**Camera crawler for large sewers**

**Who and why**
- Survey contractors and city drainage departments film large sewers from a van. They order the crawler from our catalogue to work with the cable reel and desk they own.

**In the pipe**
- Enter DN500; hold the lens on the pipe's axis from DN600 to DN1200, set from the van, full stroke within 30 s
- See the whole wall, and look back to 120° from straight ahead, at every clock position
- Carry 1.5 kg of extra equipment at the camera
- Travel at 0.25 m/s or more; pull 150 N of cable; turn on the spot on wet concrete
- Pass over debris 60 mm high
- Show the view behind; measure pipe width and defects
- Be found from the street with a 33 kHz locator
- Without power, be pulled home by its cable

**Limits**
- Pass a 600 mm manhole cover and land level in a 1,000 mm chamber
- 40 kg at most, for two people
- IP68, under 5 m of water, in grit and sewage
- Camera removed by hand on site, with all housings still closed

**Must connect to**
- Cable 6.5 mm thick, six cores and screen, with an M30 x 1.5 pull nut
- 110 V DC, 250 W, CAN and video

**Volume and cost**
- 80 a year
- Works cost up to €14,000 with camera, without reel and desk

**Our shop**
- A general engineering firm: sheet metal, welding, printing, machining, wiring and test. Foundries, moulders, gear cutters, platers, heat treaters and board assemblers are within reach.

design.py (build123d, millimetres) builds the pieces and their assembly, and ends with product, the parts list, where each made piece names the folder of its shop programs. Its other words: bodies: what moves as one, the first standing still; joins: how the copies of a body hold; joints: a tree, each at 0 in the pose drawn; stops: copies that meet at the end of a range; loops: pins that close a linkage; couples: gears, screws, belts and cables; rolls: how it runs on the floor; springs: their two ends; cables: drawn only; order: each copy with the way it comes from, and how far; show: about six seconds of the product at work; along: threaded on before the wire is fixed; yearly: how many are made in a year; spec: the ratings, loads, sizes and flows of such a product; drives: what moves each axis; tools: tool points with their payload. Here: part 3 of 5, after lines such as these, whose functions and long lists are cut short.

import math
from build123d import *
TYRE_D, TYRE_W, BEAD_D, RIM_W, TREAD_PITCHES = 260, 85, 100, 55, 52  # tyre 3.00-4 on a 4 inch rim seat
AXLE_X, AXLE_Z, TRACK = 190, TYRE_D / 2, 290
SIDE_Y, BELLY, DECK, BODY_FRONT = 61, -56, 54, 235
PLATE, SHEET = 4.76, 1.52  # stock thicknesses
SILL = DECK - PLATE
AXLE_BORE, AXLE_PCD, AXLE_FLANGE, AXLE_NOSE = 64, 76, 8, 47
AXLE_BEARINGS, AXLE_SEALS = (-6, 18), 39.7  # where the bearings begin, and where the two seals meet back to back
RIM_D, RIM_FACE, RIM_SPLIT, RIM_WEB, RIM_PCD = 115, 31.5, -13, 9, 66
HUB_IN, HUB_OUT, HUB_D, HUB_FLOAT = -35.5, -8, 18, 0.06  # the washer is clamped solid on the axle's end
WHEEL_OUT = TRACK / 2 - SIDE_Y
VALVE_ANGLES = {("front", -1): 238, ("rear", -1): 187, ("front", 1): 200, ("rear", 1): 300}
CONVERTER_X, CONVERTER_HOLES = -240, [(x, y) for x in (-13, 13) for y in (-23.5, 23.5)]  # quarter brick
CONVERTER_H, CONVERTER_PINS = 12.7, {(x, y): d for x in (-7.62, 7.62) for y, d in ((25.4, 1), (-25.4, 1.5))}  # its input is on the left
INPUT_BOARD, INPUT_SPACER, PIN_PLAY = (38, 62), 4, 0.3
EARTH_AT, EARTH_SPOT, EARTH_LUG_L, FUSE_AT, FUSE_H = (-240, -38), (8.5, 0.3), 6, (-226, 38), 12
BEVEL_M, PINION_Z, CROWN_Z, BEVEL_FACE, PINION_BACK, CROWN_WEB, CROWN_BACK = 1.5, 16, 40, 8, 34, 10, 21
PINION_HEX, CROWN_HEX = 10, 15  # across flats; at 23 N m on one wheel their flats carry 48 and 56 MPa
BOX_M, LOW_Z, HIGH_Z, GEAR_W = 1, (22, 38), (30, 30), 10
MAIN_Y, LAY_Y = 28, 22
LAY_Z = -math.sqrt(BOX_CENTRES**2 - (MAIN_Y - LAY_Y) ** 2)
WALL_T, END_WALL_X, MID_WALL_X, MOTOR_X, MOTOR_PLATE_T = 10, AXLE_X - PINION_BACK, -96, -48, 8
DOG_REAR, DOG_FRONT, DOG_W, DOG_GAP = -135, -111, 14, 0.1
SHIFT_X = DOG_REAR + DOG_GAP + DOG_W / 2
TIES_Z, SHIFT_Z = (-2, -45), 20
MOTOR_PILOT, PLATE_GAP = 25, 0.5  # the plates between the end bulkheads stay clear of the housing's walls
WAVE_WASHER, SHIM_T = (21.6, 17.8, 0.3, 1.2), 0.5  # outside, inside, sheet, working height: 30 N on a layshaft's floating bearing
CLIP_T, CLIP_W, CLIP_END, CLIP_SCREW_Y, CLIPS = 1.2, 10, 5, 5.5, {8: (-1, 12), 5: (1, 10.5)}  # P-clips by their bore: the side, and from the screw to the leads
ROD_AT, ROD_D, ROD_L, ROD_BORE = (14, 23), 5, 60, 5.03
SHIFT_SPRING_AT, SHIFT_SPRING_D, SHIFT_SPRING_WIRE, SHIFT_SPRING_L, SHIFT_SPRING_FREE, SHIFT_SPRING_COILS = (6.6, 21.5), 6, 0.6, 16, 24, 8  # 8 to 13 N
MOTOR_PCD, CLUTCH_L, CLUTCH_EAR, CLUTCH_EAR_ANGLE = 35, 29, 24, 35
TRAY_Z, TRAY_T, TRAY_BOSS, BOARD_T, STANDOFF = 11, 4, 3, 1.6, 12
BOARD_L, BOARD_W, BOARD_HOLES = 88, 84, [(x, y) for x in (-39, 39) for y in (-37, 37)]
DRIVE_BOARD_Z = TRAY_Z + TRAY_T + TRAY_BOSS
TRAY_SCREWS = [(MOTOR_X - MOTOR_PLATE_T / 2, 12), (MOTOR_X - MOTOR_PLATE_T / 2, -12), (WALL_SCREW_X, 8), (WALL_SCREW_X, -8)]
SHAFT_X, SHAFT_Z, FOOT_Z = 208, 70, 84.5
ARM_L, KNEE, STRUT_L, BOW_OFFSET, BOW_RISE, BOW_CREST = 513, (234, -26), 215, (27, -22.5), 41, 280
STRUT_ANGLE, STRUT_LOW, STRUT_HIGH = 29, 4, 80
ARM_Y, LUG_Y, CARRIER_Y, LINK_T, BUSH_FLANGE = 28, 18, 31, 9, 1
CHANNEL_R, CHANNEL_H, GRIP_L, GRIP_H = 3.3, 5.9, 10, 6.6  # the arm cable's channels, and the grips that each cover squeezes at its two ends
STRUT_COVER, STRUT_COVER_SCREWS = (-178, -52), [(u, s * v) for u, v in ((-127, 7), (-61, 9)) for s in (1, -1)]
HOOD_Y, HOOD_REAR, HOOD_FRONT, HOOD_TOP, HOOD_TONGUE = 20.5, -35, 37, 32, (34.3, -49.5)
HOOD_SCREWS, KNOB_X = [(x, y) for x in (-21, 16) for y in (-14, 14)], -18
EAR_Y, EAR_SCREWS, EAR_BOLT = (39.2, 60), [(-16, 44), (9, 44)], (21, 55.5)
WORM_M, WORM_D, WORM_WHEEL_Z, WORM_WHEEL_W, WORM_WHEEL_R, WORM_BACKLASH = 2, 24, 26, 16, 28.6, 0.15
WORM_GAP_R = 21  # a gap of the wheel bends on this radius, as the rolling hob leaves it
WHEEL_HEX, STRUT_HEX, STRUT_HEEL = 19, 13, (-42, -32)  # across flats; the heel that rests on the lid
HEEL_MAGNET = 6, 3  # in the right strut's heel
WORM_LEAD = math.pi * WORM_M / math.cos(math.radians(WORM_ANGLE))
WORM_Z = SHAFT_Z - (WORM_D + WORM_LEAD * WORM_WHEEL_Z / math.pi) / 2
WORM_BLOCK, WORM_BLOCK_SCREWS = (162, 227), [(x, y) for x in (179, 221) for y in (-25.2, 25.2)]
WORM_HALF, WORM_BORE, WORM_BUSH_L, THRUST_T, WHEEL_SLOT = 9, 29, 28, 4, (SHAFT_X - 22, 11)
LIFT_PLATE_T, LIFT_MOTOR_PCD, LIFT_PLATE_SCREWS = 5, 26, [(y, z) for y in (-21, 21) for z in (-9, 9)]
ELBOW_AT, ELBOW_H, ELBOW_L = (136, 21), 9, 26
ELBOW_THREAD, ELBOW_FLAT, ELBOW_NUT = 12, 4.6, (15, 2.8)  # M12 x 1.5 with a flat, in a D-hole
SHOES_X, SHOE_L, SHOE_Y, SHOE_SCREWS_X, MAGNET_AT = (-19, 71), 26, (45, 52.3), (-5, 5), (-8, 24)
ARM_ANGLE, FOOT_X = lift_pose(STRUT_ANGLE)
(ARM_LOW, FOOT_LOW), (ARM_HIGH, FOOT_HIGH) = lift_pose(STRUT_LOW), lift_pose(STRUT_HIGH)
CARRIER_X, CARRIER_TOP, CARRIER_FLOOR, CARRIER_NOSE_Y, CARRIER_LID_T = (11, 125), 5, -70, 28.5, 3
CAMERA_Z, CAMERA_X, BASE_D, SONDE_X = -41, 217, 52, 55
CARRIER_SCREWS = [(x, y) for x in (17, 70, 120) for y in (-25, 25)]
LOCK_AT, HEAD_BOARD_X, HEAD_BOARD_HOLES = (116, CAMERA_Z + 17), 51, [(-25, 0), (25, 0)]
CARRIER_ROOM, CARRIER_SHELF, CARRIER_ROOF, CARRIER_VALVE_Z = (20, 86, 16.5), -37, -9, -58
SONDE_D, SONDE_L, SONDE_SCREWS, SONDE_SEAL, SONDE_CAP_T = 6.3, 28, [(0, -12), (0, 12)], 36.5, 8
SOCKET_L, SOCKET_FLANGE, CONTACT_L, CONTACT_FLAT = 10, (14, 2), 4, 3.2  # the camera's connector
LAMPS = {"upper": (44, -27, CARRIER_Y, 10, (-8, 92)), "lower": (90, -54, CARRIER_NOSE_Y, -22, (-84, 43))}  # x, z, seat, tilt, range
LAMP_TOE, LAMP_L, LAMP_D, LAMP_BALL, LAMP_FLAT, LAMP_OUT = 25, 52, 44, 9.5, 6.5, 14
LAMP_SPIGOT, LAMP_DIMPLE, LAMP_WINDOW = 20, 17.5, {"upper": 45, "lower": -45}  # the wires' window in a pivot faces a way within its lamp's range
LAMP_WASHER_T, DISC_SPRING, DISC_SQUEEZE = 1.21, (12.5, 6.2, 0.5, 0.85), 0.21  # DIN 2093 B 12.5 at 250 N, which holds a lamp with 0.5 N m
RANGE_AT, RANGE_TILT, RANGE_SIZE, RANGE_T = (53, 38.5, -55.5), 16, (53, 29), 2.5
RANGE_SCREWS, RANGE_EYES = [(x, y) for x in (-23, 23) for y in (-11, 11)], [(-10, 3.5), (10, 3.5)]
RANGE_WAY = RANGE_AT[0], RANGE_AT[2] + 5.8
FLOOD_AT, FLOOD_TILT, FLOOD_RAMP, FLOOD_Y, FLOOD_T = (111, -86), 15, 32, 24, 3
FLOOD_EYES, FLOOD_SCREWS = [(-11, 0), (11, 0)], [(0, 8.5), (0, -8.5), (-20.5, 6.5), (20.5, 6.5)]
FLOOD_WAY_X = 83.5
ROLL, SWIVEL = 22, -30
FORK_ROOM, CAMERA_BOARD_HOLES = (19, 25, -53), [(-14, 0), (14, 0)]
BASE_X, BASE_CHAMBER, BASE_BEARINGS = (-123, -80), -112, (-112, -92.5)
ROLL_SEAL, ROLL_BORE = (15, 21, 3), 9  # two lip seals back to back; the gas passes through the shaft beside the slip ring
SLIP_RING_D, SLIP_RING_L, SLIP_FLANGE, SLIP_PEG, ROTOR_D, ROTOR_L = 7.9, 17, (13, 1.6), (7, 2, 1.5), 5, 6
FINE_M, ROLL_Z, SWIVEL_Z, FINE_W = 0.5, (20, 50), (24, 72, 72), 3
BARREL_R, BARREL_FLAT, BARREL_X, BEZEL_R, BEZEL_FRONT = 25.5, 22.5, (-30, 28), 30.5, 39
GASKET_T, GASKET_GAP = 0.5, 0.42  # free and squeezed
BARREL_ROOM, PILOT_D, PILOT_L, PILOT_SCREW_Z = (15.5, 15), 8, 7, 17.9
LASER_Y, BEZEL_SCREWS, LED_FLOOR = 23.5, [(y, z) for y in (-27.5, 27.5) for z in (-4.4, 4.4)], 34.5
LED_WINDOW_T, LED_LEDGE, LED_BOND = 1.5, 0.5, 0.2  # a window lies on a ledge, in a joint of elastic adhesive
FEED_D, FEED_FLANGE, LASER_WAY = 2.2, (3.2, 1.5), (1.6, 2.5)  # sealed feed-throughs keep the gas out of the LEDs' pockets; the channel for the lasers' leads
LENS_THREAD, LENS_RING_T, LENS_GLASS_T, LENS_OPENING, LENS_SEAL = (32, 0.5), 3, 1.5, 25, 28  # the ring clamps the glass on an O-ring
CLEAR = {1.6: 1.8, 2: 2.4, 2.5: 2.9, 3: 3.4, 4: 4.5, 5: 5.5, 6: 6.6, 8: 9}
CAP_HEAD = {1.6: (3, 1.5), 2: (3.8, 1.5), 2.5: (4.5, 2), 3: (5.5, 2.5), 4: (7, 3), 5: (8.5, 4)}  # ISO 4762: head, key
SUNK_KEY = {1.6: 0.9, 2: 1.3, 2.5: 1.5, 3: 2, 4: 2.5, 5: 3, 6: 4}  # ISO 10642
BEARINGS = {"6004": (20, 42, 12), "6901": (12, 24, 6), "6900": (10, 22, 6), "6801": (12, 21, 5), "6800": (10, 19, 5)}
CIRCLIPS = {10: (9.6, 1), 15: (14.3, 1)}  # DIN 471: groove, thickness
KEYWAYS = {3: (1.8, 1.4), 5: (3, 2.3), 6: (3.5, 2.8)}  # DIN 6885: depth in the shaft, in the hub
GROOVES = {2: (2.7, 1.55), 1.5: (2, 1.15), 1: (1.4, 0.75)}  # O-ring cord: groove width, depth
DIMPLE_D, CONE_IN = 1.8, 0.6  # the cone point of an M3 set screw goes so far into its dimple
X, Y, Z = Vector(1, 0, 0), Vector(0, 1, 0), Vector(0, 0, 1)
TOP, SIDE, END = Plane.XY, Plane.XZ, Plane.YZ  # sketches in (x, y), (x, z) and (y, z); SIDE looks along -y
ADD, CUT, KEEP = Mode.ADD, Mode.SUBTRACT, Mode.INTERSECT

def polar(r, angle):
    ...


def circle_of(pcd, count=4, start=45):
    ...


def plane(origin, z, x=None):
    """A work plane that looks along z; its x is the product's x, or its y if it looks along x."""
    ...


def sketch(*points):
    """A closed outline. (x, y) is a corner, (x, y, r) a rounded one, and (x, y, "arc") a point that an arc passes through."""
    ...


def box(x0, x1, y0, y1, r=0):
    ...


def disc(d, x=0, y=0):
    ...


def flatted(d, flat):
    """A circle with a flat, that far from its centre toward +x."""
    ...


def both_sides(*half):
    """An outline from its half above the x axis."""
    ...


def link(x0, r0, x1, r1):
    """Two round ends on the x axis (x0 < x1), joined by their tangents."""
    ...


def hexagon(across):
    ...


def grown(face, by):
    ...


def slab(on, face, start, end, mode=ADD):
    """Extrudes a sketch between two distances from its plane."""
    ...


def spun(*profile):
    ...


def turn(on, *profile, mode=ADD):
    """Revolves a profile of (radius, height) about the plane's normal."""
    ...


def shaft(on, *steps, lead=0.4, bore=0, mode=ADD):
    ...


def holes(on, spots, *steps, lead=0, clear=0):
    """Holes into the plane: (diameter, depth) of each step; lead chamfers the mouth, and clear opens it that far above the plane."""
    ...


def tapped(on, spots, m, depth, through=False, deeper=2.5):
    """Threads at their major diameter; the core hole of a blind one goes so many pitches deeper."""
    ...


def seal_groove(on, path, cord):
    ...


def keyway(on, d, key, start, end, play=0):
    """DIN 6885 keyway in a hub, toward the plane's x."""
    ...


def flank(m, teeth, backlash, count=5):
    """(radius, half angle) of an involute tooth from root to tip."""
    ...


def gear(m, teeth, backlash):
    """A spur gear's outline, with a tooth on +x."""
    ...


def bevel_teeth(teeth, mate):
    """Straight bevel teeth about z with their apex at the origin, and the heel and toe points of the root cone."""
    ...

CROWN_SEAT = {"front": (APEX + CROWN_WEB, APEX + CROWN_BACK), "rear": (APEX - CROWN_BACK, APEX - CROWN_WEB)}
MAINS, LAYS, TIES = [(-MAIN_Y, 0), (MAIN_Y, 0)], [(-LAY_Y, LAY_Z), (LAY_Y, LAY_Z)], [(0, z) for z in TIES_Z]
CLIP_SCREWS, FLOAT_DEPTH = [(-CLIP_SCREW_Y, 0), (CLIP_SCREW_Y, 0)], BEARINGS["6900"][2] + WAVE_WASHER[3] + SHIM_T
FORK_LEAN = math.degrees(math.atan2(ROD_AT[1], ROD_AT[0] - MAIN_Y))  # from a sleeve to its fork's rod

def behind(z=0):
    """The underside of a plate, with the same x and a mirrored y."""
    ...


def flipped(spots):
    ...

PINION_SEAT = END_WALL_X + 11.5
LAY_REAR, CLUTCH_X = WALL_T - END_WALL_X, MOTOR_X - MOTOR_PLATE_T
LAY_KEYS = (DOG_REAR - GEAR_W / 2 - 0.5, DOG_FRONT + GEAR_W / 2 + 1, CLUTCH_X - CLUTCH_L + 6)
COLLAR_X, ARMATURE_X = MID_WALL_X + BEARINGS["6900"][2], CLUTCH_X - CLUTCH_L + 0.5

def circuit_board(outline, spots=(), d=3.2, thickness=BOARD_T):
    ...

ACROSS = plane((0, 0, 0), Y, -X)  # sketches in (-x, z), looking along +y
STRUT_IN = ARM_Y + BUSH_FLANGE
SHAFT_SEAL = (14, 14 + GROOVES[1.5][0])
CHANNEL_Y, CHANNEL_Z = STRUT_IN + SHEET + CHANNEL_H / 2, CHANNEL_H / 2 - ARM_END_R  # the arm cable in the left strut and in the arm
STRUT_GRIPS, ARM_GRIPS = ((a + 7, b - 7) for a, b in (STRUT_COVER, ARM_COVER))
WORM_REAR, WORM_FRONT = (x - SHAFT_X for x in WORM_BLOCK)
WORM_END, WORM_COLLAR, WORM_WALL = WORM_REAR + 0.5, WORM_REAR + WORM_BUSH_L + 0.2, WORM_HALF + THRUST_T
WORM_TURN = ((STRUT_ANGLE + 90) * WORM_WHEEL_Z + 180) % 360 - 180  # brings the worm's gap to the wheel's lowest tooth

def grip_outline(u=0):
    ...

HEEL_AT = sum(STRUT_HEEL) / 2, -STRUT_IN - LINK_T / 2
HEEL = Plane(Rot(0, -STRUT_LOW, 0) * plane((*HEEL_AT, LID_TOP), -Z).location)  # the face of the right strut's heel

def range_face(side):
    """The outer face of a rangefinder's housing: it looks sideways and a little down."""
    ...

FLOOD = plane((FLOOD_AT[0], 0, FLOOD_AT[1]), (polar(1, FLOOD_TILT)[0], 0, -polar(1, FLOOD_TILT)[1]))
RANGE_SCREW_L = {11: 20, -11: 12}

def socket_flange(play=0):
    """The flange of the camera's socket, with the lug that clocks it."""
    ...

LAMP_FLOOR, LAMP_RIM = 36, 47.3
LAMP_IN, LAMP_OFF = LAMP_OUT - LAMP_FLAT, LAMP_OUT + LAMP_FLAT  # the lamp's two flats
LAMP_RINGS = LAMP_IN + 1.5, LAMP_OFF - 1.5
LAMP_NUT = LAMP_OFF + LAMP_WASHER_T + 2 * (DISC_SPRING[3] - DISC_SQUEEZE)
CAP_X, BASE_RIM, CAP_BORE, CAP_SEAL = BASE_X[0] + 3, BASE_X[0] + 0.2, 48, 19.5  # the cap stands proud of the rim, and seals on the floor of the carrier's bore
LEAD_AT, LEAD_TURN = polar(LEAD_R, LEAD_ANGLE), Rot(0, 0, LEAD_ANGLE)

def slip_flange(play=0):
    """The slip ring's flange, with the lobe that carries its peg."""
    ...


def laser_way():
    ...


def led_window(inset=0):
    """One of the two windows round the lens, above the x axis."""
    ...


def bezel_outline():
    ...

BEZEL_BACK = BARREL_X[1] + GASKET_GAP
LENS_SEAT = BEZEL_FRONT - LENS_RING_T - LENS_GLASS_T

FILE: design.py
LENS_THREAD_END = BEZEL_FRONT - LENS_RING_T - 0.3
LED_WIRES = [(s * 13.4, t * 13.4) for s in (1, -1) for t in (1, -1)]


def bezel_blank():
    core, opening = LENS_THREAD[0] / 2 - 0.54 * LENS_THREAD[1], LENS_OPENING / 2
    turn(TOP, (opening, BEZEL_BACK), (BEZEL_R, BEZEL_BACK), (BEZEL_R, BEZEL_FRONT - 2), (BEZEL_R - 2, BEZEL_FRONT), (core, BEZEL_FRONT), (core, LENS_SEAT), (opening, LENS_SEAT))


def make_bezel():
    """Along z."""
    with BuildPart() as bezel:
        bezel_blank()
        slab(TOP, box(-40, 40, -BARREL_FLAT, BARREL_FLAT), 0, 50, KEEP)
        slab(TOP, disc(LENS_THREAD[0]), LENS_THREAD_END, BEZEL_FRONT, CUT)  # M32 x 0.5
        seal_groove(TOP.offset(LENS_SEAT), disc(LENS_SEAL), 1)
        for turned in (0, 180):
            slab(TOP, Rot(0, 0, turned) * led_window(-LED_BOND), BEZEL_FRONT - LED_WINDOW_T, BEZEL_FRONT, CUT)
            slab(TOP, Rot(0, 0, turned) * led_window(LED_LEDGE), LED_FLOOR, BEZEL_FRONT, CUT)
        holes(TOP.offset(BEZEL_FRONT), [(-LASER_Y, 0), (LASER_Y, 0)], (6.5, 8.5), (2.6, 11), lead=0.6)
        holes(behind(BEZEL_BACK), LED_WIRES, FEED_FLANGE, (FEED_D, LED_FLOOR - BEZEL_BACK))
        tapped(behind(BEZEL_BACK), BEZEL_SCREWS, 2, 5.3)
    return bezel.part


def make_bezel_gasket():
    with BuildPart() as gasket:
        slab(TOP, grown(bezel_outline(), -0.3), 0, GASKET_T)
        slab(TOP, box(-BARREL_ROOM[0], BARREL_ROOM[0], -BARREL_ROOM[1], BARREL_ROOM[1], 2) + laser_way(), 0, GASKET_T, CUT)
        holes(TOP.offset(GASKET_T), BEZEL_SCREWS, (2.2, GASKET_T))
    return gasket.part


def make_lens_ring():
    with BuildPart() as ring:
        r, opening = LENS_THREAD[0] / 2, LENS_OPENING / 2
        turn(TOP, (opening, 0), (r, 0), (r, LENS_RING_T), (14.6, LENS_RING_T), (opening, 0.9))  # M32 x 0.5
        for k in range(6):  # notches for a ring spanner
            slab(TOP, Rot(0, 0, 60 * k) * link(10, 1.3, 13.1, 1.3), 0.9, LENS_RING_T, CUT)
    return ring.part


def make_led_window():
    with BuildPart() as window:
        slab(TOP, led_window(), 0, LED_WINDOW_T)
    return window.part


def make_led_board():
    return circuit_board(led_window(LED_LEDGE + 0.1), thickness=1)


def make_camera_board():
    return circuit_board(box(-18, 18, -24, 24, 4) - disc(6), CAMERA_BOARD_HOLES, 2.2, 1)


# ================================================================ bought parts
def make_tyre():
    """3.00-4 block tread: two rows of chevrons between shoulder blocks, whose ribs run down the side walls."""
    bead, flange, r, w, pitch, per_sector = BEAD_D / 2, RIM_W / 2, TYRE_D / 2, TYRE_W / 2, 360 / TREAD_PITCHES, 4
    mirrored = lambda points: [(p[0], -p[1], *p[2:]) for p in points]
    wall = [(bead, 20), (bead, flange - 1), (bead + 1, flange), (RIM_D / 2 + 1, flange), (RIM_D / 2 + 4, 33.5), (64.5, 34.5), (79, w - 1.3, "arc"), (94, w - 0.6), (94, w), (99, w - 0.8), (99, w - 2.3), (110, 36.4, "arc"), (118.5, 28.5), (r - 4.5, 0, "arc")]
    lining = [(64, 25), (88, 36, "arc"), (113, 25), (r - 10, 0, "arc")]
    crown = [(r - 7, 0, "arc"), (115, 27), (97, 38), (97, w - 1.1), (111, 38.8, "arc"), (121.5, 32.5), (r, 0, "arc")]
    chevron = [(-3.6, 1.6), (-8.4, 8.8), (-3.6, 16), (7.8, 16), (3, 8.8), (7.8, 1.6)]
    shoulder = [(-7, 19.4), (-5, 29), (-2.2, 33.5), (-2.6, 44), (2.6, 44), (2.2, 33.5), (5.8, 29), (4.4, 19.4)]
    tread, blocks = Rot(0, 0, 180) * spun(*crown, *mirrored(crown[-2:0:-1])), []
    for s in (1, -1):
        for outline, phase in ((chevron, 0.25 + s * 0.25), (shoulder, 0.25 - s * 0.25)):
            block = (Solid.extrude(END.offset(95) * sketch(*((t, s * z) for t, z in outline)), X * 40) & tread).solids()[0]
            blocks += [Rot(0, 0, (k + phase) * pitch) * block for k in range(-1, per_sector + 1)]
    with BuildPart() as sector:
        add(Rot(0, 0, 180) * spun(*wall, *mirrored(wall[-2::-1]), *mirrored(lining), *lining[-2::-1]))
        add(blocks, clean=False)
        add(Rot(0, 0, 1) * Solid.revolve(SIDE * box(10, 140, -50, 50), per_sector * pitch, Axis.Z), clean=False, mode=KEEP)
    skin = sector.faces().filter_by(lambda f: f.geom_type != GeomType.PLANE or abs(f.normal_at().dot(f.center())) > 1e-5)
    return Solid(Shell([Rot(0, 0, k * pitch) * face for k in range(0, TREAD_PITCHES, per_sector) for face in skin]))


def make_inner_tube():
    with BuildPart() as tube:
        for t, mode in ((0, ADD), (1.2, CUT)):
            turn(TOP, (50.2 + t, 19.6 - t), (64.2, 24.7 - t), (88, 35.6 - t, "arc"), (112.7 - t, 24.7 - t), (119.6 - t, 0, "arc"), (112.7 - t, t - 24.7), (88, t - 35.6, "arc"), (64.2, t - 24.7), (50.2 + t, t - 19.6), mode=mode)
    return tube.part


VALVE_STEM = plane((32.5, 0, 6), (-0.1, 0, 1))


def make_tyre_valve():
    with BuildPart() as valve:
        foot = Vector(50.2, 0, -3.5)
        path = Wire([Edge.make_line(foot, (42, 0, -3.5)), Edge.make_spline([(42, 0, -3.5), VALVE_STEM.origin], [-X, VALVE_STEM.z_dir])])
        add(Solid.sweep(plane(foot, X) * disc(7), path))
        shaft(VALVE_STEM, (7, 0, 8), (9, 8, 14), (7.6, 14, 20), lead=0)
    return valve.part


def make_dust_cap():
    with BuildPart() as cap:
        shaft(VALVE_STEM, (9.6, 14, 25), lead=0.8)
        holes(VALVE_STEM.offset(20), [(0, 0)], (7.6, 6))
    return cap.part


def screw_tip(m, length):
    return [(0, -length), (0.4 * m, -length), (m / 2, 0.1 * m - length)]


def make_cap_screw(m, length):
    with BuildPart() as screw:
        head, key = CAP_HEAD[m]
        turn(TOP, *screw_tip(m, length), (m / 2, 0), (head / 2, 0), (head / 2, 0.9 * m), (head / 2 - 0.1 * m, m), (0, m))
        slab(TOP, hexagon(key), 0.45 * m, m, CUT)
    return screw.part


def make_sunk_screw(m, length):
    with BuildPart() as screw:
        turn(TOP, *screw_tip(m, length), (m / 2, -0.62 * m), (1.12 * m, 0), (0, 0))
        slab(TOP, hexagon(SUNK_KEY[m]), -0.44 * m, 0, CUT)
    return screw.part


def make_set_screw():
    """ISO 4027 M3 x 6, with its point at z = 0."""
    with BuildPart() as screw:
        turn(TOP, (0, 0), (DIMPLE_D / 2 - CONE_IN, 0), (1.5, 1.5 - DIMPLE_D / 2 + CONE_IN), (1.5, 5.7), (1.2, 6), (0, 6))
        slab(TOP, hexagon(1.5), 4, 6, CUT)
    return screw.part

def make_nut():
    """ISO 4035 M6."""
    with BuildPart() as nut:
        turn(TOP, (3, 0), (5, 0), (5.8, 0.46), (5.8, 2.54), (5, 3), (3, 3))
        slab(TOP, hexagon(10), 0, 3, KEEP)
    return nut.part


def make_disc_spring():
    """Unloaded, with its inner edge on z = 0."""
    with BuildPart() as spring:
        outside, inside, thickness, height = DISC_SPRING
        turn(TOP, (inside / 2, 0), (outside / 2, height - thickness), (outside / 2, height), (inside / 2, thickness))
    return spring.part


def make_pin(d, length):
    with BuildPart() as pin:
        shaft(TOP, (d, 0, length), lead=d / 10)
    return pin.part


def make_small_valve():
    with BuildPart() as valve:
        shaft(TOP, (5, -6, 0))
        slab(TOP, hexagon(2.5), -2, 0, CUT)
    return valve.part


def make_rod(*steps, bore=0):
    with BuildPart() as rod:
        shaft(TOP, *steps, lead=0, bore=bore)
    return rod.part


def make_block(length, width, height):
    with BuildPart() as block:
        slab(TOP, box(-length / 2, length / 2, -width / 2, width / 2, min(1, width / 4)), 0, height)
    return block.part


def make_inner_ring(name):
    d, outside, width = BEARINGS[name]
    return make_rod((d + 0.32 * (outside - d), 0, width), bore=d)


def make_outer_ring(name):
    d, outside, width = BEARINGS[name]
    return make_rod((outside, 0, width), bore=d + 0.32 * (outside - d) + 0.1)


def make_o_ring(bore, cord):
    with BuildPart() as ring:
        Torus((bore + cord) / 2, cord / 2)
    return ring.part


def make_cord_ring(path, cord):
    """An O-ring as it lies in its groove, below z = 0."""
    with BuildPart() as ring:
        wire = path.outer_wire()
        add(Pos(0, 0, cord / 2 - GROOVES[cord][1]) * Solid.sweep(Plane(wire @ 0, z_dir=wire % 0) * disc(cord), wire, transition=Transition.ROUND))
    return ring.part


def make_shaft_circlip(d):
    with BuildPart() as clip:
        groove, thickness = CIRCLIPS[d]
        slab(TOP, disc(groove + 3.4, 0, 0.3) - disc(groove) - box(-1.2, 1.2, -20, 0), 0, thickness)
    return clip.part


def make_bore_circlip():
    with BuildPart() as clip:
        slab(TOP, disc(44.5) - disc(37.5, 0, -0.6) - box(-3.5, 3.5, -30, 0), 0, 1.75)
    return clip.part


def make_shaft_seal():
    with BuildPart() as seal:
        turn(TOP, (10, 0), (17.5, 0), (17.5, 7), (15.8, 7), (15.8, 1.8), (12, 1.8), (12.4, 6), (10.8, 6), (10, 5), (10.9, 2), (10, 0.6))
    return seal.part


def make_roll_seal():
    with BuildPart() as seal:
        lip, rim, width = ROLL_SEAL[0] / 2, ROLL_SEAL[1] / 2, ROLL_SEAL[2]
        turn(TOP, (lip + 0.8, 0), (rim, 0), (rim, width), (rim - 0.9, width), (rim - 0.9, 0.9), (lip + 1.2, 0.9), (lip + 0.5, width - 0.4), (lip, width - 0.8))
    return seal.part


def make_wave_washer():
    """Three waves, at its working height."""
    with BuildPart() as washer:
        outside, inside, sheet, height = WAVE_WASHER
        rim = lambda d: Edge.make_spline([(*polar(d / 2, a), (height - sheet) / 2 * (1 + polar(1, 3 * a)[0])) for a in range(0, 360, 10)], periodic=True)
        extrude(Face.make_surface_from_curves(rim(inside), rim(outside)), sheet, Z)
    return washer.part


def make_p_clip(d):
    """Closed, with its screw on the z axis and its loop toward +x."""
    with BuildPart() as clip:
        loop = CLIPS[d][1], d / 2 + CLIP_T
        slab(SIDE, disc(d + 2 * CLIP_T, *loop) + box(-CLIP_END, loop[0], 0, 2 * CLIP_T) - disc(d, *loop), -CLIP_W / 2, CLIP_W / 2)
        holes(TOP.offset(2 * CLIP_T), [(0, 0)], (4.4, 2 * CLIP_T))
    return clip.part


def make_key(key, length):
    """DIN 6885 A, lying along x on the floor of its seat."""
    with BuildPart() as part:
        with BuildSketch():
            SlotOverall(length, key)
        extrude(amount=key)
        chamfer(part.edges().filter_by(Plane.XY), 0.2 if key < 4 else 0.3)
    return part.part


def make_bevel_pinion():
    with BuildPart() as pinion:
        teeth, heel, toe = bevel_teeth(PINION_Z, CROWN_Z)
        front = PINION_SEAT - AXLE_X
        turn(TOP, (0, -PINION_BACK), (7.7, -PINION_BACK), (7.7, heel[1]), heel, (toe[0], front), (0, front))
        add(teeth)
        slab(TOP, hexagon(PINION_HEX), -PINION_BACK, 0, CUT)
    return pinion.part


def make_crown_wheel():
    with BuildPart() as wheel:
        teeth, heel, toe = bevel_teeth(CROWN_Z, PINION_Z)
        turn(TOP, (0, -CROWN_BACK), (14, -CROWN_BACK), (14, -17.5), (heel[0] - 1.5, -17.5), heel, toe, (toe[0] - 2, -CROWN_WEB), (0, -CROWN_WEB))
        add(teeth)
        slab(TOP, hexagon(CROWN_HEX), -CROWN_BACK, 0, CUT)
    return wheel.part


def make_worm_wheel():
    """Throated: its gaps wrap round the worm, so that the flanks meet along a line."""
    with BuildPart() as wheel:
        m, half, centres, wrap = WORM_LEAD / math.pi, WORM_WHEEL_W / 2, SHAFT_Z - WORM_Z, 80
        throat = WORM_D / 2 - m
        edge = math.sqrt(throat**2 - (centres - WORM_WHEEL_R) ** 2)
        rim = [(0, half), (WORM_WHEEL_R - 1.6, half), (WORM_WHEEL_R, half - 2), (WORM_WHEEL_R, edge)]
        turn(TOP, *rim, (centres - throat, 0, "arc"), *flipped(rim[::-1]))
        *root, low, middle, tip = flank(m, WORM_WHEEL_Z, WORM_BACKLASH, 3)
        side = [polar(r, 180 / WORM_WHEEL_Z - angle) for r, angle in (*root, low, middle, tip, (tip[0] + 0.5, tip[1] - 0.7))]
        middle_x, pitch = centres + WORM_GAP_R - WORM_D / 2, WORM_LEAD * 2 * WORM_GAP_R / WORM_D
        side = [(middle_x - x, y, *["arc"] * (k == len(root) + 1)) for k, (x, y) in enumerate(side)]
        lead = pitch * wrap / 360
        gap = Solid.sweep(SIDE * both_sides(*side), Edge.make_helix(pitch, lead, WORM_GAP_R), is_frenet=True)
        gap = plane((middle_x, 0, 0), Y, -X) * (Pos(0, 0, -lead / 2) * Rot(0, 0, -wrap / 2) * gap)
        add([Rot(0, 0, (k + 0.5) * 360 / WORM_WHEEL_Z) * gap for k in range(WORM_WHEEL_Z)], mode=CUT)
        slab(TOP, hexagon(WHEEL_HEX), -half, half, CUT)
    return wheel.part


def make_gear_motor(d, gearbox, length, boss, boss_h, shaft_d, pcd, m):
    """A planetary gear motor with its encoder, behind z = 0."""
    with BuildPart() as motor:
        shaft(TOP, (d - 6, -length, 14 - length), (d - 0.6, 14 - length, -gearbox), (d, -gearbox, 0), (boss, 0, boss_h))
        holes(TOP.offset(boss_h), [(0, 0)], (shaft_d + 0.05, boss_h + 8))
        holes(TOP, circle_of(pcd), (m, 8))
    return motor.part


def make_motor_shaft(d, length, flat_from, inside=8):
    with BuildPart() as part:
        shaft(TOP, (d, -inside, length), lead=0.2)
        slab(TOP, box(d / 2 - max(0.5, d // 8), d, -d, d), flat_from, length, CUT)
    return part.part


def make_keyed_shaft():
    with BuildPart() as part:
        shaft(TOP, (8, -8, 16.5), lead=0.2)
        slab(plane((0, 0, 11), X, Z), link(-3.5, 1.5, 3.5, 1.5), 0, 5.2)
    return part.part


def d_bore(d):
    return flatted(d, d / 2 - max(0.5, d // 8))


def make_clutch_field():
    with BuildPart() as field:
        shaft(TOP, (MOTOR_PILOT, -3, 0), (40, 0, 13), bore=17)
        slab(TOP, link(0, 12, CLUTCH_EAR, 3.4) - disc(20), 0, 2)
        holes(TOP.offset(2), [(CLUTCH_EAR, 0)], (CLEAR[3], 2))
    return field.part


def make_clutch_rotor():
    with BuildPart() as rotor:
        shaft(TOP, (16.5, -2, 13.3), (40, 13.3, CLUTCH_L - 12.8))
        slab(TOP, d_bore(8), -2, CLUTCH_L, CUT)
    return rotor.part


ARMATURE_SCREW = plane((-11, 0, CLUTCH_L - 4), -X)  # the hub's set screw, across from the key


def make_clutch_armature():
    with BuildPart() as armature:
        shaft(TOP, (40, CLUTCH_L - 12.8, CLUTCH_L - 8), (22, CLUTCH_L - 8, CLUTCH_X - ARMATURE_X), bore=10)
        keyway(TOP, 10, 3, 0, CLUTCH_L)
        tapped(ARMATURE_SCREW, [(0, 0)], 3, 7, True)
    return armature.part


def make_micro_motor():
    """N20 gear motor with its encoder, behind z = 0; its screws lie along x."""
    with BuildPart() as motor:
        slab(TOP, box(-6, 6, -5, 5, 0.8), -9, 0)
        slab(TOP, disc(12) & box(-6, 6, -5, 5), -24, -9)
        slab(TOP, disc(9), -29.5, -24)
        slab(TOP, disc(4), 0, 0.8)
        holes(TOP.offset(0.8), [(0, 0)], (3.05, 4.8))
        holes(TOP, [(-4.5, 0), (4.5, 0)], (1.6, 2))
    return motor.part


def make_fine_pinion(teeth, play=0):
    with BuildPart() as pinion:
        slab(TOP, gear(FINE_M, teeth, 0.04) - d_bore(3 + play), 0, FINE_W)
    return pinion.part


def make_gland():
    with BuildPart() as gland:
        shaft(TOP, (12, -8, 5.5), (16.7, 5.5, 17), lead=0, bore=5.5)
        turn(TOP, (2.75, 17), (8.35, 17), (7.3, 20, "arc"), (5, 22), (2.75, 22))
        slab(TOP, hexagon(15) - disc(6), 0, 3.5)
    return gland.part


def make_cable_grip():
    with BuildPart() as grip:
        slab(TOP, grip_outline(), -GRIP_H / 2, GRIP_H / 2)
        holes(END.offset(GRIP_L / 2), [(0, 0)], (4, GRIP_L))
    return grip.part


def make_arm_connector():
    with BuildPart() as connector:
        slab(TOP, flatted(ELBOW_THREAD, ELBOW_FLAT), -9, 0)
        shaft(TOP, (17, 0, 2.5), (14.5, 2.5, ELBOW_H + 7), lead=0.4)
        shaft(plane((0, 0, ELBOW_H), X), (12, 0, ELBOW_L - 8), (9, ELBOW_L - 8, ELBOW_L), lead=0.8)
    return connector.part


def make_panel_nut():
    with BuildPart() as nut:
        slab(TOP, hexagon(ELBOW_NUT[0]) - disc(ELBOW_THREAD), 0, ELBOW_NUT[1])
    return nut.part


def make_flat_set_screw():
    """ISO 4026 M3 x 6, below z = 0."""
    with BuildPart() as screw:
        shaft(TOP, (3, -6, 0), lead=0.35)
        slab(TOP, hexagon(1.5), -2, 0, CUT)
    return screw.part


def make_screw_plug():
    with BuildPart() as plug:
        shaft(TOP, (10, -8, 0), (14, 0, 3))
        slab(TOP, hexagon(5), -2, 3, CUT)
    return plug.part


def make_eye_bolt():
    with BuildPart() as eye:
        shaft(TOP, (8, -13, 0), (20, 0, 6))
        add(Pos(0, 0, 18) * Rot(90, 0, 0) * Solid.make_torus(14, 4))
    return eye.part


def make_converter():
    with BuildPart() as brick:
        slab(TOP, box(-18.4, 18.4, -29, 29, 2), 0, CONVERTER_H)
        holes(TOP.offset(CONVERTER_H), CONVERTER_HOLES, (3.3, CONVERTER_H))
        for pin, d in CONVERTER_PINS.items():
            slab(TOP, disc(d, *pin), CONVERTER_H, CONVERTER_H + INPUT_SPACER + BOARD_T + 1)
    return brick.part


def make_fuse_holder():
    with BuildPart() as holder:
        slab(TOP, link(-10, 3.5, 0, 3.5) - disc(3.2), 0, 2)
        slab(TOP, box(-29, -4, -4.8, 4.8, 2), 0, FUSE_H)
    return holder.part


def make_earth_lug():
    with BuildPart() as lug:
        slab(TOP, link(-EARTH_LUG_L, 1.8, 0, 3) - disc(3.2), 0, 0.8)
        slab(TOP, disc(3.2, -EARTH_LUG_L), 0.8, 7)
    return lug.part


def make_standoff():
    with BuildPart() as standoff:
        slab(TOP, hexagon(5.5), 0, STANDOFF)
        slab(TOP, disc(3), -6, 0)
        holes(TOP.offset(STANDOFF), [(0, 0)], (3, 7))
    return standoff.part


def make_thumb_screw():
    with BuildPart() as screw:
        turn(TOP, (0, -15), (0.5, -15), (2.5, -13), (2.5, 0), (0, 0))
        shaft(TOP, (10, 0, 6), (16, 6, 10))
    return screw.part


def make_lamp_optic():
    with BuildPart() as optic:
        slab(TOP, disc(33), 7.4, 8.4)
        for x, y in circle_of(17, 3, 90):
            turn(plane((x, y, 0), Z), (2.7, 0), (3.3, 0), (6, 3.5, "arc"), (7.3, 7.4), (7.3, 8.4), (5, 9.3, "arc"), (0, 9.6), (0, 3), (2.7, 3))
    return optic.part


def make_range_sensor():
    with BuildPart() as sensor:
        slab(TOP, box(-17.8, 17.8, -2.3, 9.3, 2.6), -6, 0)
        for x, y in RANGE_EYES:
            slab(TOP, disc(6.3, x, y), 0, 0.6)
    return sensor.part


def make_camera_socket():
    """Its face lies on z = 0; it is 1 deeper than the plug is long."""
    with BuildPart() as socket:
        shaft(TOP, (11.9, -SOCKET_L, -SOCKET_FLANGE[1]), lead=0)
        slab(TOP, socket_flange(), -SOCKET_FLANGE[1], 0)
        slab(TOP, flatted(SLIP_RING_D + 0.3, CONTACT_FLAT + 0.15), -CONTACT_L - 1, 0, CUT)
    return socket.part


def make_slip_ring_plug():
    """The capsule's case, with its flange on z = 0 and its plug behind the cap."""
    with BuildPart() as plug:
        cap = BASE_X[0] - CAP_X
        slab(TOP, flatted(SLIP_RING_D, CONTACT_FLAT), cap - CONTACT_L, cap)
        slab(TOP, disc(SLIP_RING_D), cap, SLIP_RING_L)
        slab(TOP, slip_flange(), 0, SLIP_FLANGE[1])
        slab(TOP, disc(SLIP_PEG[1], -SLIP_PEG[0]), -SLIP_PEG[2], 0)
    return plug.part


def make_rotor_sleeve():
    """Takes the slip ring's rotor along and lets it float; the gas passes through its slit."""
    with BuildPart() as sleeve:
        slab(TOP, disc(ROLL_BORE + 0.1) - disc(ROTOR_D - 0.1) - box(0, ROLL_BORE, -1, 1), 1, ROTOR_L)
    return sleeve.part


def make_zoom_module():
    with BuildPart() as module:
        slab(END, box(-15.4, 15.4, -13, 13, 6), BARREL_X[0] + 5, 18)
        slab(END, disc(24), 18, BEZEL_FRONT - 5.5)
    return module.part


# ================================================================ places, in the order of assembly
PLACES, BODIES, JOINS = {}, {"frame": []}, []
SIDES = {"right": -1, "left": 1}


def at(origin, z=Z, x=None):
    return plane(origin, z, x).location


def add_copy(piece, body, place):
    PLACES.setdefault(piece, []).append(place)
    name = f"{piece}-{len(PLACES[piece])}"
    BODIES.setdefault(body, []).append(name)
    return name


def member(body, piece):
    return next(name for name in BODIES[body] if name.startswith(piece + "-"))


def step(steps, names, way=None, travel=None, **more):
    """Notes a step of assembly, and gives its first copy."""
    steps.append({"put": names, **({"from": [round(v, 6) for v in way], "travel": travel} if way is not None else {}), **more})
    return names[0]


def put(steps, piece, body, place, way=None, travel=None, join=None, **more):
    name = step(steps, [add_copy(piece, body, place)], way, travel, **more)
    if join:
        JOINS.append([name, *join])
    return name


def put_group(steps, name, members, way=None, travel=None, **more):
    steps.append({"group": name, "steps": members})
    step(steps, ["@" + name], way, travel, **more)


def screws(steps, piece, body, place, spots=((0, 0),), beyond=6):
    """Screws that go in against the z of their place."""
    length = float(piece.rpartition("x")[2]) if piece[-1].isdigit() else 30
    return step(steps, [add_copy(piece, body, place * Pos(*p)) for p in spots], Plane(place).z_dir, length + beyond)


def bearing(steps, name, place, way, travel, outer, inner):
    """outer and inner: the body and the copy that each ring is pressed in or on; None if it slides."""
    rings = [add_copy(f"Bearing {name} {ring} ring", body, place) for ring, (body, _) in (("outer", outer), ("inner", inner))]
    JOINS.extend([ring, seat, "press"] for ring, (_, seat) in zip(rings, (outer, inner)) if seat)
    step(steps, rings, way, travel)


def key(steps, size, body, on, d, z):
    width = int(size.split("x")[0])
    return put(steps, f"Key {size}", body, on * at((d / 2 - KEYWAYS[width][0], 0, z), X, Z), Plane(on).x_dir, width + 2)


def radial(on, point):
    arm = Vector(point) - on.origin
    return (arm - on.z_dir * arm.dot(on.z_dir)).normalized()


def meshed(driver, driver_teeth, place, teeth, point):
    """Turns a gear by less than half a pitch, until a gap meets the driver's tooth at the pitch point."""
    a, b = Plane(driver), Plane(place)
    phase = lambda on, count: math.atan2(radial(on, point).dot(on.y_dir), radial(on, point).dot(on.x_dir)) * count / math.tau
    same = math.copysign(1, a.z_dir.cross(radial(a, point)).dot(b.z_dir.cross(radial(b, point))))
    return place * Rot(0, 0, ((phase(b, teeth) - same * phase(a, driver_teeth)) % 1 - 0.5) * 360 / teeth)


def spot(place, *point):
    return (place * Pos(*point)).position


BODY = Pos(0, 0, AXLE_Z)
LIFT_SHAFT, FOOT = BODY * Pos(SHAFT_X, 0, SHAFT_Z), BODY * Pos(FOOT_X, 0, FOOT_Z)
STRUTS, ARM = LIFT_SHAFT * Rot(0, STRUT_ANGLE, 0), FOOT * Rot(0, -ARM_ANGLE, 0)
HEAD = Location(spot(ARM, ARM_L, 0, 0))
CAMERA = HEAD * Pos(CAMERA_X, 0, CAMERA_Z)
FORK = CAMERA * Rot(ROLL, 0, 0)
BARREL = FORK * Rot(0, 0, SWIVEL)
ALONG = END.location  # a piece turned about z, laid along x
REARWARD = lambda x: at((x, 0, 0), -X, -Y)


def main_shaft_place(side):
    return BODY * at((0, side * MAIN_Y, 0), X, (0, side * (LAY_Y - MAIN_Y), LAY_Z))


def layshaft_place(side):
    return BODY * at((0, side * LAY_Y, LAY_Z), X, (0, side * (MAIN_Y - LAY_Y), -LAY_Z))


def pinion_place(side, end):
    return main_shaft_place(side) * Pos(0, 0, end * AXLE_X) * Rot(180 * (end < 0), 0, 0)


def fit_axle(order, hand, which):
    """An axle with its bearings, seals and crown wheel goes into the housing as a cartridge; gives the axle's place."""
    side, end, body, steps = SIDES[hand], 1 if which == "front" else -1, f"{hand} {which} wheel", []
    out, apex = side * Y, (end * AXLE_X, side * MAIN_Y, 0)
    valve = polar(1, VALVE_ANGLES[which, side])
    pitch_point = spot(BODY, end * (AXLE_X - BEVEL_M * CROWN_Z / 2), side * (MAIN_Y + end * BEVEL_M * PINION_Z / 2), 0)
    crown = meshed(pinion_place(side, end), PINION_Z, BODY * at(apex, -end * out, (valve[0], 0, valve[1])), CROWN_Z, pitch_point)
    fixed = BODY * at((end * AXLE_X, side * SIDE_Y, 0), out)
    turning = at(fixed.position, out, Plane(crown).x_dir)
    housing = put(steps, "Axle housing", "frame", fixed)
    put(steps, "O-ring 60x2", "frame", fixed * Pos(0, 0, -3.15), -out, 12)
    for over in (180, 0):  # one lip holds the gas in and one the water out, with grease between them
        put(steps, "Shaft seal", "frame", fixed * Pos(0, 0, AXLE_SEALS) * Rot(over, 0, 0), out, 20, (housing, "press"))
    inner = []
    shaft_copy = put(inner, f"{which.title()} axle", body, turning)
    for z, way in zip(AXLE_BEARINGS, (-out, out)):
        bearing(inner, "6004", fixed * Pos(0, 0, z), way, 70, ("frame", housing), (body, shaft_copy))
    put_group(steps, f"{body} axle", inner, -out, 95)
    put(steps, "Bore circlip 42", "frame", fixed * Pos(0, 0, -7.8), -out, 55)
    put(steps, "Crown wheel", body, crown, -out, 20)
    put(steps, "Circlip 15", body, turning * Pos(0, 0, CROWN_SEAT[which][0] - 1.05), -out, 6)
    put_group(order, f"{body} cartridge", steps, out, 70)
    screws(order, "Cap screw M5x12", "frame", fixed * Pos(0, 0, AXLE_FLANGE - 3), circle_of(AXLE_PCD))
    return turning


def fit_wheel(order, hand, which, axle_place):
    body, steps, out, place = f"{hand} {which} wheel", [], SIDES[hand] * Y, axle_place * Pos(0, 0, WHEEL_OUT)
    put(steps, "Inner rim", body, place)
    tyre = [add_copy("Tyre", body, at(place.position, -Y)), *(add_copy(piece, body, place) for piece in ("Inner tube", "Tyre valve", "Dust cap"))]
    step(steps, tyre, out, 80)
    put(steps, "Outer rim", body, place, out, 60)
    screws(steps, "Black cap screw M5x16", body, place * behind(RIM_SPLIT - RIM_WEB).location, circle_of(RIM_PCD))
    key(order, "6x6x20", body, axle_place, HUB_D, WHEEL_OUT + (HUB_IN + HUB_OUT + HUB_FLOAT) / 2)
    put_group(order, body, steps, out, 60)
    put(order, "Wheel washer", body, place * Pos(0, 0, HUB_OUT + HUB_FLOAT), out, 55)
    screws(order, "Sunk screw M6x16", body, place * Pos(0, 0, HUB_OUT + HUB_FLOAT + 5.5))


def fit_pinions(steps, end, wall):
    for hand, side in SIDES.items():
        body, main = f"{hand} main shaft", main_shaft_place(side)
        bearing(steps, "6901", main * Pos(0, 0, end * (END_WALL_X - 3) - 3), end * X, 25, ("frame", wall), (body, member(body, "Main shaft")))
        put(steps, "Bevel pinion", body, pinion_place(side, end), end * X, 20)
        put(steps, "Circlip 10", body, main * Pos(0, 0, end * (PINION_SEAT + 0.55) - 0.5), end * X, 6)


def micro_motor(steps, body, shaft_piece, shaft_body, case, shaft_place, **how):
    names = [add_copy(shaft_piece.replace("shaft", "case"), body, case), add_copy(shaft_piece, shaft_body, shaft_place)]
    step(steps, names, **how)
    return names[1]


SHIFT = BODY * ALONG * Pos(0, 0, SHIFT_X)


def shift_unit():
    """Each side's fork waits on its own spring until the dogs find their windows, so the two sides need not line up."""
    steps = []
    put(steps, "Shift slide", "shift slide", SHIFT)
    for hand, side in SIDES.items():
        put(steps, "Shift spring", "shift slide", SHIFT * Pos(side * SHIFT_SPRING_AT[0], SHIFT_SPRING_AT[1], -SHIFT_SPRING_L / 2), side * Y, 20)
        put(steps, "Shift fork", f"{hand} fork", SHIFT * Rot(0, 180 * (side < 0), 0), side * Y, 20)
        put(steps, "Fork rod", "frame", BODY * ALONG * Pos(side * ROD_AT[0], ROD_AT[1], (LAY_REAR + MID_WALL_X - ROD_L) / 2), -X, 55)
        opening = polar(1, FORK_LEAN + 180)
        put(steps, "Dog sleeve", f"{hand} sleeve", main_shaft_place(side) * Pos(0, 0, SHIFT_X), (0, side * opening[0], opening[1]), 20)
    return steps


def drive_unit():
    """Motors, clutches, two-speed gearboxes, main shafts and boards, built and run on the bench."""
    steps, box_steps, rear_steps = [], [], []
    plate = BODY * REARWARD(MOTOR_X)
    put(steps, "Motor plate", "frame", plate)
    for y, z in TIES:
        put(steps, "Clutch spacer", "frame", BODY * ALONG * Pos(y, z, MID_WALL_X + WALL_T), -X, 10)
    screws(steps, "Cap screw M5x12", "frame", BODY * ALONG * Pos(0, 0, MOTOR_X), TIES)
    for hand, side in SIDES.items():
        body, lay = f"{hand} layshaft", layshaft_place(side) * Rot(180, 0, 0)
        motor = plate * Pos(-side * LAY_Y, LAY_Z)
        step(steps, [add_copy("Drive motor", "frame", motor), add_copy("Drive motor shaft", body, lay * Pos(0, 0, -MOTOR_X))], X, 30)
        screws(steps, "Sunk screw M4x14", "frame", motor * Pos(0, 0, MOTOR_PLATE_T), circle_of(MOTOR_PCD))
        field = BODY * at((CLUTCH_X, side * LAY_Y, LAY_Z), -X, (0, side * polar(1, CLUTCH_EAR_ANGLE)[0], polar(1, CLUTCH_EAR_ANGLE)[1]))
        step(steps, [add_copy("Clutch field", "frame", field), *(add_copy(piece, body, lay * Pos(0, 0, -CLUTCH_X)) for piece in ("Clutch rotor", "Clutch armature"))], -X, 30)
        screws(steps, "Cap screw M3x8", "frame", field * Pos(CLUTCH_EAR, 0, 2))
    middle = BODY * REARWARD(MID_WALL_X + WALL_T)
    wall = put(box_steps, "Middle bulkhead", "frame", middle)
    micro_motor(box_steps, "frame", "Shift motor shaft", "shift screw", middle * Pos(0, SHIFT_Z), middle * Pos(0, SHIFT_Z), way=X, travel=60)
    screws(box_steps, "Cap screw M1.6x4", "frame", middle * Pos(0, SHIFT_Z, 2.5), [(-4.5, 0), (4.5, 0)])
    rear_wall = put(rear_steps, "Rear bulkhead", "frame", BODY * REARWARD(LAY_REAR))
    for n, (hand, side) in enumerate(SIDES.items(), 1):
        body, lay, parts = f"{hand} layshaft", layshaft_place(side), []
        bearing(box_steps, "6900", lay * Pos(0, 0, MID_WALL_X), -X, 10, ("frame", wall), (body, f"Layshaft-{n}"))
        put(rear_steps, "Shim ring", "frame", lay * Pos(0, 0, LAY_REAR - FLOAT_DEPTH), X, 12)
        put(rear_steps, "Wave washer", "frame", lay * Pos(0, 0, LAY_REAR - FLOAT_DEPTH + SHIM_T), X, 12)
        put(parts, "Layshaft", body, lay)
        for z in LAY_KEYS[:2]:
            key(parts, "3x3x10", body, lay, 10, z)
        put(parts, "Low pinion", body, lay * Pos(0, 0, DOG_REAR) * Rot(180, 0, 0), -X, 22)
        put(parts, "High pinion", body, lay * Pos(0, 0, DOG_FRONT), X, 45)
        put_group(box_steps, body, parts, -X, 30)
        put(box_steps, "Clutch collar", body, lay, X, 22)
        key(box_steps, "3x3x10", body, lay, 10, LAY_KEYS[2])
        body, main, parts = f"{hand} main shaft", main_shaft_place(side), []
        bearing(box_steps, "6901", main * Pos(0, 0, MID_WALL_X), -X, 65, ("frame", wall), (body, f"Main shaft-{n}"))
        put(parts, "Main shaft", body, main)
        key(parts, "5x5x20", body, main, 15, (DOG_REAR + DOG_FRONT) / 2)
        put(parts, "High gear", f"{hand} high gear", main * Pos(0, 0, DOG_FRONT + 0.05) * Rot(0, 0, -180 / HIGH_Z[1]), X, 290)
        put_group(box_steps, body, parts, -X, 330)
    put_group(box_steps, "shift", shift_unit(), -X, 65)
    for n, (hand, side) in enumerate(SIDES.items(), 1):
        put(box_steps, "Low gear", f"{hand} main shaft", main_shaft_place(side) * Pos(0, 0, DOG_REAR - 0.05) * Rot(180, 0, 0) * Rot(0, 0, -180 / LOW_Z[1]), -X, 40)
        bearing(box_steps, "6900", layshaft_place(side) * Pos(0, 0, LAY_REAR - 6), -X, 10, ("frame", None), (f"{hand} layshaft", f"Layshaft-{n}"))
    for y, z in TIES:
        put(box_steps, "Gearbox spacer", "frame", BODY * ALONG * Pos(y, z, LAY_REAR), -X, 80)
    put_group(box_steps, "rear bulkhead", rear_steps, -X, 30)
    fit_pinions(box_steps, -1, rear_wall)
    put_group(steps, "gearbox", box_steps, -X, 260)
    screws(steps, "Cap screw M5x80", "frame", BODY * REARWARD(-END_WALL_X), TIES)
    for hand, side in SIDES.items():  # each armature is pushed against its collar, and locked there
        screws(steps, "Flat set screw M3x6", f"{hand} layshaft", layshaft_place(side) * Rot(180, 0, 0) * Pos(0, 0, -CLUTCH_X) * ARMATURE_SCREW.location)
    fit_pinions(steps, 1, put(steps, "Front bulkhead", "frame", BODY * ALONG * Pos(0, 0, END_WALL_X - WALL_T), X, 30))
    tray = BODY * Pos(0, 0, TRAY_Z)
    put(steps, "Board tray", "frame", tray, Z, 45)
    screws(steps, "Sunk screw M4x12", "frame", tray * Pos(0, 0, TRAY_T), TRAY_SCREWS)
    board = BODY * Pos(0, 0, DRIVE_BOARD_Z)
    put(steps, "Drive board", "frame", board, Z, 40)
    screws(steps, "Standoff", "frame", board * Pos(0, 0, BOARD_T), BOARD_HOLES)
    put(steps, "Power board", "frame", board * Pos(0, 0, BOARD_T + STANDOFF), Z, 30)
    screws(steps, "Cap screw M3x6", "frame", board * Pos(0, 0, 2 * BOARD_T + STANDOFF), BOARD_HOLES)
    return steps


def pivot(bushing, pinning, on, y, side, inner_body, outer_body, outer, travel=12):
    """A flanged bush in the outer link, and the shoulder screw that goes through it into the inner one."""
    put(bushing, "Pivot bush", outer_body, on * at((0, side * (y + BUSH_FLANGE), 0), -side * Y), -side * Y, travel, (outer, "press"))
    screws(pinning, "Pivot screw", inner_body, on * at((0, side * y, 0), side * Y))


LOW_SWITCH_AT, HIGH_SWITCH_AT = (SHAFT_X + HEEL_AT[0], HEEL_AT[1]), (FOOT_HIGH + MAGNET_AT[0], MAGNET_AT[1])

def lid_unit(pinning):
    """The lid with the struts, their worm drive and the limit switches."""
    steps, hood_steps, worm_steps, motor_steps = [], [], [], []
    under, top = BODY * behind(SILL).location, BODY * Pos(0, 0, DECK)
    lid = put(steps, "Lid", "frame", BODY * Pos(0, 0, SILL))
    for x, y in (LOW_SWITCH_AT, HIGH_SWITCH_AT):
        put(steps, "Limit switch", "frame", under * Pos(x, -y), -Z, 10, (lid, "glue"))
    put(steps, "Arm connector", "frame", top * Pos(*ELBOW_AT), Z, 15)
    put(steps, "Panel nut M12", "frame", under * Pos(ELBOW_AT[0], -ELBOW_AT[1]), -Z, 10)
    hood, across = put(hood_steps, "Hood", "frame", LIFT_SHAFT), STRUTS * ACROSS.location
    put(hood_steps, "Worm wheel", "struts", across, -Z, 85)
    put(hood_steps, "Lift shaft", "struts", across, Y, 75)
    for side in SIDES.values():
        put(hood_steps, "O-ring 12x1.5", "struts", across * Pos(0, 0, side * sum(SHAFT_SEAL) / 2), side * Y, 40)
        put(hood_steps, "Hood bush", "frame", LIFT_SHAFT * at((0, 0, 0), side * Y), side * Y, 50, (hood, "press"))
    put(hood_steps, "Bonded seal", "frame", LIFT_SHAFT * Pos(KNOB_X, 0, HOOD_TOP), Z, 6)
    screws(hood_steps, "Grease plug", "frame", LIFT_SHAFT * Pos(KNOB_X, 0, HOOD_TOP + 1))
    put(steps, "Hood seal", "frame", top, Z, 30)
    put_group(steps, "hood", hood_steps, Z, 60)
    screws(steps, "Sunk screw M4x12", "frame", under * Pos(SHAFT_X, 0), HOOD_SCREWS)
    worm = BODY * at((SHAFT_X, 0, WORM_Z), X, Z) * Rot(0, 0, WORM_TURN)
    block = put(worm_steps, "Worm block", "frame", BODY * Pos(0, 0, WORM_Z))
    put(worm_steps, "Worm nose bush", "frame", worm * Pos(0, 0, WORM_WALL), X, 10, (block, "press"))
    step(worm_steps, [add_copy(f"Thrust bearing {part}", body, worm * Pos(0, 0, WORM_HALF)) for part, body in (("washer", "frame"), ("cage", "worm"))], -X, 65)
    put(worm_steps, "Worm", "worm", worm, -X, 70)
    put(worm_steps, "Worm bush", "frame", worm * Pos(0, 0, WORM_REAR), -X, 32)
    plate = BODY * at((WORM_BLOCK[0] - LIFT_PLATE_T, 0, WORM_Z), X)
    put(motor_steps, "Lift motor plate", "frame", plate)
    step(motor_steps, [add_copy("Lift motor", "frame", plate), add_copy("Lift motor shaft", "worm", worm * Pos(0, 0, WORM_REAR - LIFT_PLATE_T))], -X, 20)
    screws(motor_steps, "Sunk screw M3x10", "frame", plate * Pos(0, 0, LIFT_PLATE_T), circle_of(LIFT_MOTOR_PCD))
    put_group(worm_steps, "lift motor", motor_steps, -X, 20)
    screws(worm_steps, "Sunk screw M4x12", "frame", plate * behind().location, LIFT_PLATE_SCREWS)
    put_group(steps, "worm drive", worm_steps, -Z, 30)
    screws(steps, "Sealing screw M4x12", "frame", top, WORM_BLOCK_SCREWS)
    for hand, side in SIDES.items():
        parts = []
        link_copy = put(parts, f"{hand.title()} strut", "struts", STRUTS)
        pivot(parts, pinning, STRUTS * Pos(-STRUT_L, 0, 0), ARM_Y, side, "arm", "struts", link_copy)
        if side > 0:
            cover = STRUTS * at((0, STRUT_IN + SHEET, 0), -Y)
            for u in STRUT_GRIPS:
                put(parts, "Arm cable grip", "struts", STRUTS * at((u, CHANNEL_Y, 0), Y), -Y, 12)
            put(parts, "Strut cover", "struts", cover, -Y, 12)
            screws(parts, "Sunk screw M2.5x6", "struts", cover * Pos(0, 0, SHEET + 0.35), STRUT_COVER_SCREWS)
        else:
            heel = STRUTS * HEEL.location
            put(parts, "Heel magnet", "struts", heel * Pos(0, 0, -HEEL_MAGNET[1] - 0.15), Plane(heel).z_dir, 8, (link_copy, "glue"))
        put_group(steps, f"{hand} strut", parts, side * Y, 35)
        parts = []
        ear_copy = put(parts, f"{hand.title()} ear", "frame", LIFT_SHAFT)
        put(parts, "Ear bush", "frame", LIFT_SHAFT * at((0, side * EAR_Y[0], 0), -side * Y), -side * Y, 12, (ear_copy, "press"))
        put_group(steps, f"{hand} ear", parts, side * Y, 25)
        screws(steps, "Sealing screw M4x12", "frame", under * Pos(SHAFT_X, 0), [(x, -side * y) for x, y in EAR_SCREWS])
    return steps


def fit_lamp(order, hand, level):
    """The open lamp is clamped on its pivot and wired through it; closed, it plugs into the open carrier without turning."""
    side, (x, z, seat, tilt, _), body, steps, parts = SIDES[hand], LAMPS[level], f"{hand} {level} lamp", [], []
    out, (forward, toe), window = side * Y, polar(1, LAMP_TOE), polar(1, LAMP_WINDOW[level])
    foot, beam = HEAD * at((x, side * seat, z), out, (window[0], 0, window[1])), Vector(polar(forward, tilt)[0], side * toe, polar(forward, tilt)[1])
    place = at(spot(foot, 0, 0, LAMP_OUT), beam, out)
    lamp = put(steps, "Lamp body", body, place)
    pin = put(parts, "Lamp pivot", "carrier", foot)
    put(parts, "Lamp pivot liner", "carrier", foot * Pos(0, 0, -LAMP_SPIGOT), -out, 32, (pin, "press"))
    for ring in LAMP_RINGS:
        put(parts, "O-ring 6.5x1", "carrier", foot * Pos(0, 0, ring), out, 20)
    put_group(steps, f"{body} pivot", parts, -out, 25)
    washer = put(steps, "Lamp washer", "carrier", foot * Pos(0, 0, LAMP_OFF), out, 8)
    put(steps, "Disc spring", "carrier", foot * Pos(0, 0, LAMP_OFF + LAMP_WASHER_T - DISC_SQUEEZE), out, 8)
    put(steps, "Disc spring", "carrier", foot * behind(LAMP_NUT + DISC_SQUEEZE).location, out, 8)
    put(steps, "Thin nut M6", "carrier", foot * Pos(0, 0, LAMP_NUT), out, 8)
    put(steps, "Lamp lead grip", body, place * Pos(0, 0, LAMP_FLOOR - 7), beam, 25, (lamp, "press"))
    board = put(steps, "Lamp board", body, place * Pos(0, 0, LAMP_FLOOR), beam, 15, (lamp, "glue"))
    put(steps, "Lamp optic", body, place * Pos(0, 0, LAMP_FLOOR + BOARD_T), beam, 15, (board, "glue"))
    put(steps, "O-ring 35x1.5", body, place * Pos(0, 0, LAMP_RIM + 0.6), beam, 8)
    put(steps, "Lamp glass", body, place * Pos(0, 0, LAMP_L - 3.5), beam, 8)
    put(steps, "Lamp bezel", body, place, beam, 15)
    put(order, "O-ring 6x1.5", "carrier", foot * Pos(0, 0, -0.95), out, 8)
    put_group(order, body, steps, out, 25)
    screws(order, "Set screw M3x6", "carrier", HEAD * at((x, side * (seat - LAMP_DIMPLE), z - 3 + CONE_IN), -Z), beyond=10)
    return {"name": body, "type": "hinge", "on": "carrier", "moves": body, "at": place.position, "axis": -Y, "range": list(LAMPS[level][4]), "holds_by": [washer, lamp]}


def carrier_unit():
    """Gives its steps and the joints of the four lamps. Like the body and the camera, it is filled with dry nitrogen and watches its pressure."""
    steps, lid_steps, body = [], [], "carrier"
    carrier = put(steps, "Carrier", body, HEAD)
    screws(steps, "Cable gland", body, HEAD * at((CARRIER_X[0], 0, CAMERA_Z), -X))
    screws(steps, "Small fill valve", body, HEAD * at((CARRIER_X[0], 0, CARRIER_VALVE_Z), -X))
    put(steps, "Camera socket", body, CAMERA * ALONG * Pos(0, 0, BASE_X[0]) * LEAD_TURN, X, 45, (carrier, "glue"))
    cap, parts = HEAD * Pos(SONDE_X, 0, CARRIER_TOP), []
    put(parts, "Transmitter coil", body, cap * Pos(0, 0, 0.15), -Z, 10, (put(parts, "Transmitter cap", body, cap), "glue"))
    put(steps, "Sonde lead sleeve", body, cap * Pos(0, 0, -8), Z, 12, (carrier, "press"))
    put(steps, "O-ring 35x1.5", body, cap * Pos(0, 0, 0.75 - GROOVES[1.5][1]), Z, 6)
    put_group(steps, "transmitter", parts, Z, 15)
    screws(steps, "Sealing screw M4x16", body, cap * Pos(0, 0, SONDE_CAP_T), SONDE_SCREWS)
    for side in SIDES.values():
        face = HEAD * range_face(side).location
        out = Plane(face).z_dir
        put(steps, "O-ring 8x1.5", body, HEAD * at((RANGE_WAY[0], side * (CARRIER_Y - GROOVES[1.5][1] / 2), RANGE_WAY[1]), side * Y), side * Y, 6)
        case = put(steps, "Rangefinder housing", body, face, out, 15)
        put(steps, "Rangefinder lead sleeve", body, face * Pos(0, 3.5, -8), out, 12, (case, "press"))
        put(steps, "Rangefinder", body, face, out, 10, (case, "glue"))
        put(steps, "Rangefinder plate", body, face, out, 10)
        for v, length in RANGE_SCREW_L.items():
            screws(steps, f"Sunk screw M2.5x{length}", body, face * Pos(0, 0, RANGE_T), [p for p in RANGE_SCREWS if p[1] == v])
    lamps = [fit_lamp(steps, hand, level) for hand in SIDES for level in LAMPS]
    lid, flood, board = put(lid_steps, "Carrier lid", body, HEAD), HEAD * FLOOD.location, HEAD * Pos(HEAD_BOARD_X, 0, CARRIER_FLOOR + 5)
    for x, y in FLOOD_EYES:
        put(lid_steps, "Floor lamp lead sleeve", body, HEAD * Pos(FLOOD_WAY_X, x, CARRIER_FLOOR - 4), Z, 10, (lid, "press"))
        put(lid_steps, "Floor lamp", body, flood * Pos(x, y, -10), FLOOD.z_dir, 25, (lid, "glue"))
    put(lid_steps, "Flood bezel", body, flood, FLOOD.z_dir, 20)
    screws(lid_steps, "Sunk screw M2x6", body, flood * Pos(0, 0, FLOOD_T), FLOOD_SCREWS)
    put(lid_steps, "Head board", body, board, Z, 10)
    screws(lid_steps, "Cap screw M2.5x6", body, board * Pos(0, 0, BOARD_T), HEAD_BOARD_HOLES)
    put(steps, "Carrier seal", body, HEAD * behind(CARRIER_FLOOR).location, -Z, 8)
    put_group(steps, "carrier lid", lid_steps, -Z, 15)
    screws(steps, "Sunk screw M3x8", body, HEAD * behind(CARRIER_FLOOR - CARRIER_LID_T).location, CARRIER_SCREWS)
    return steps, lamps
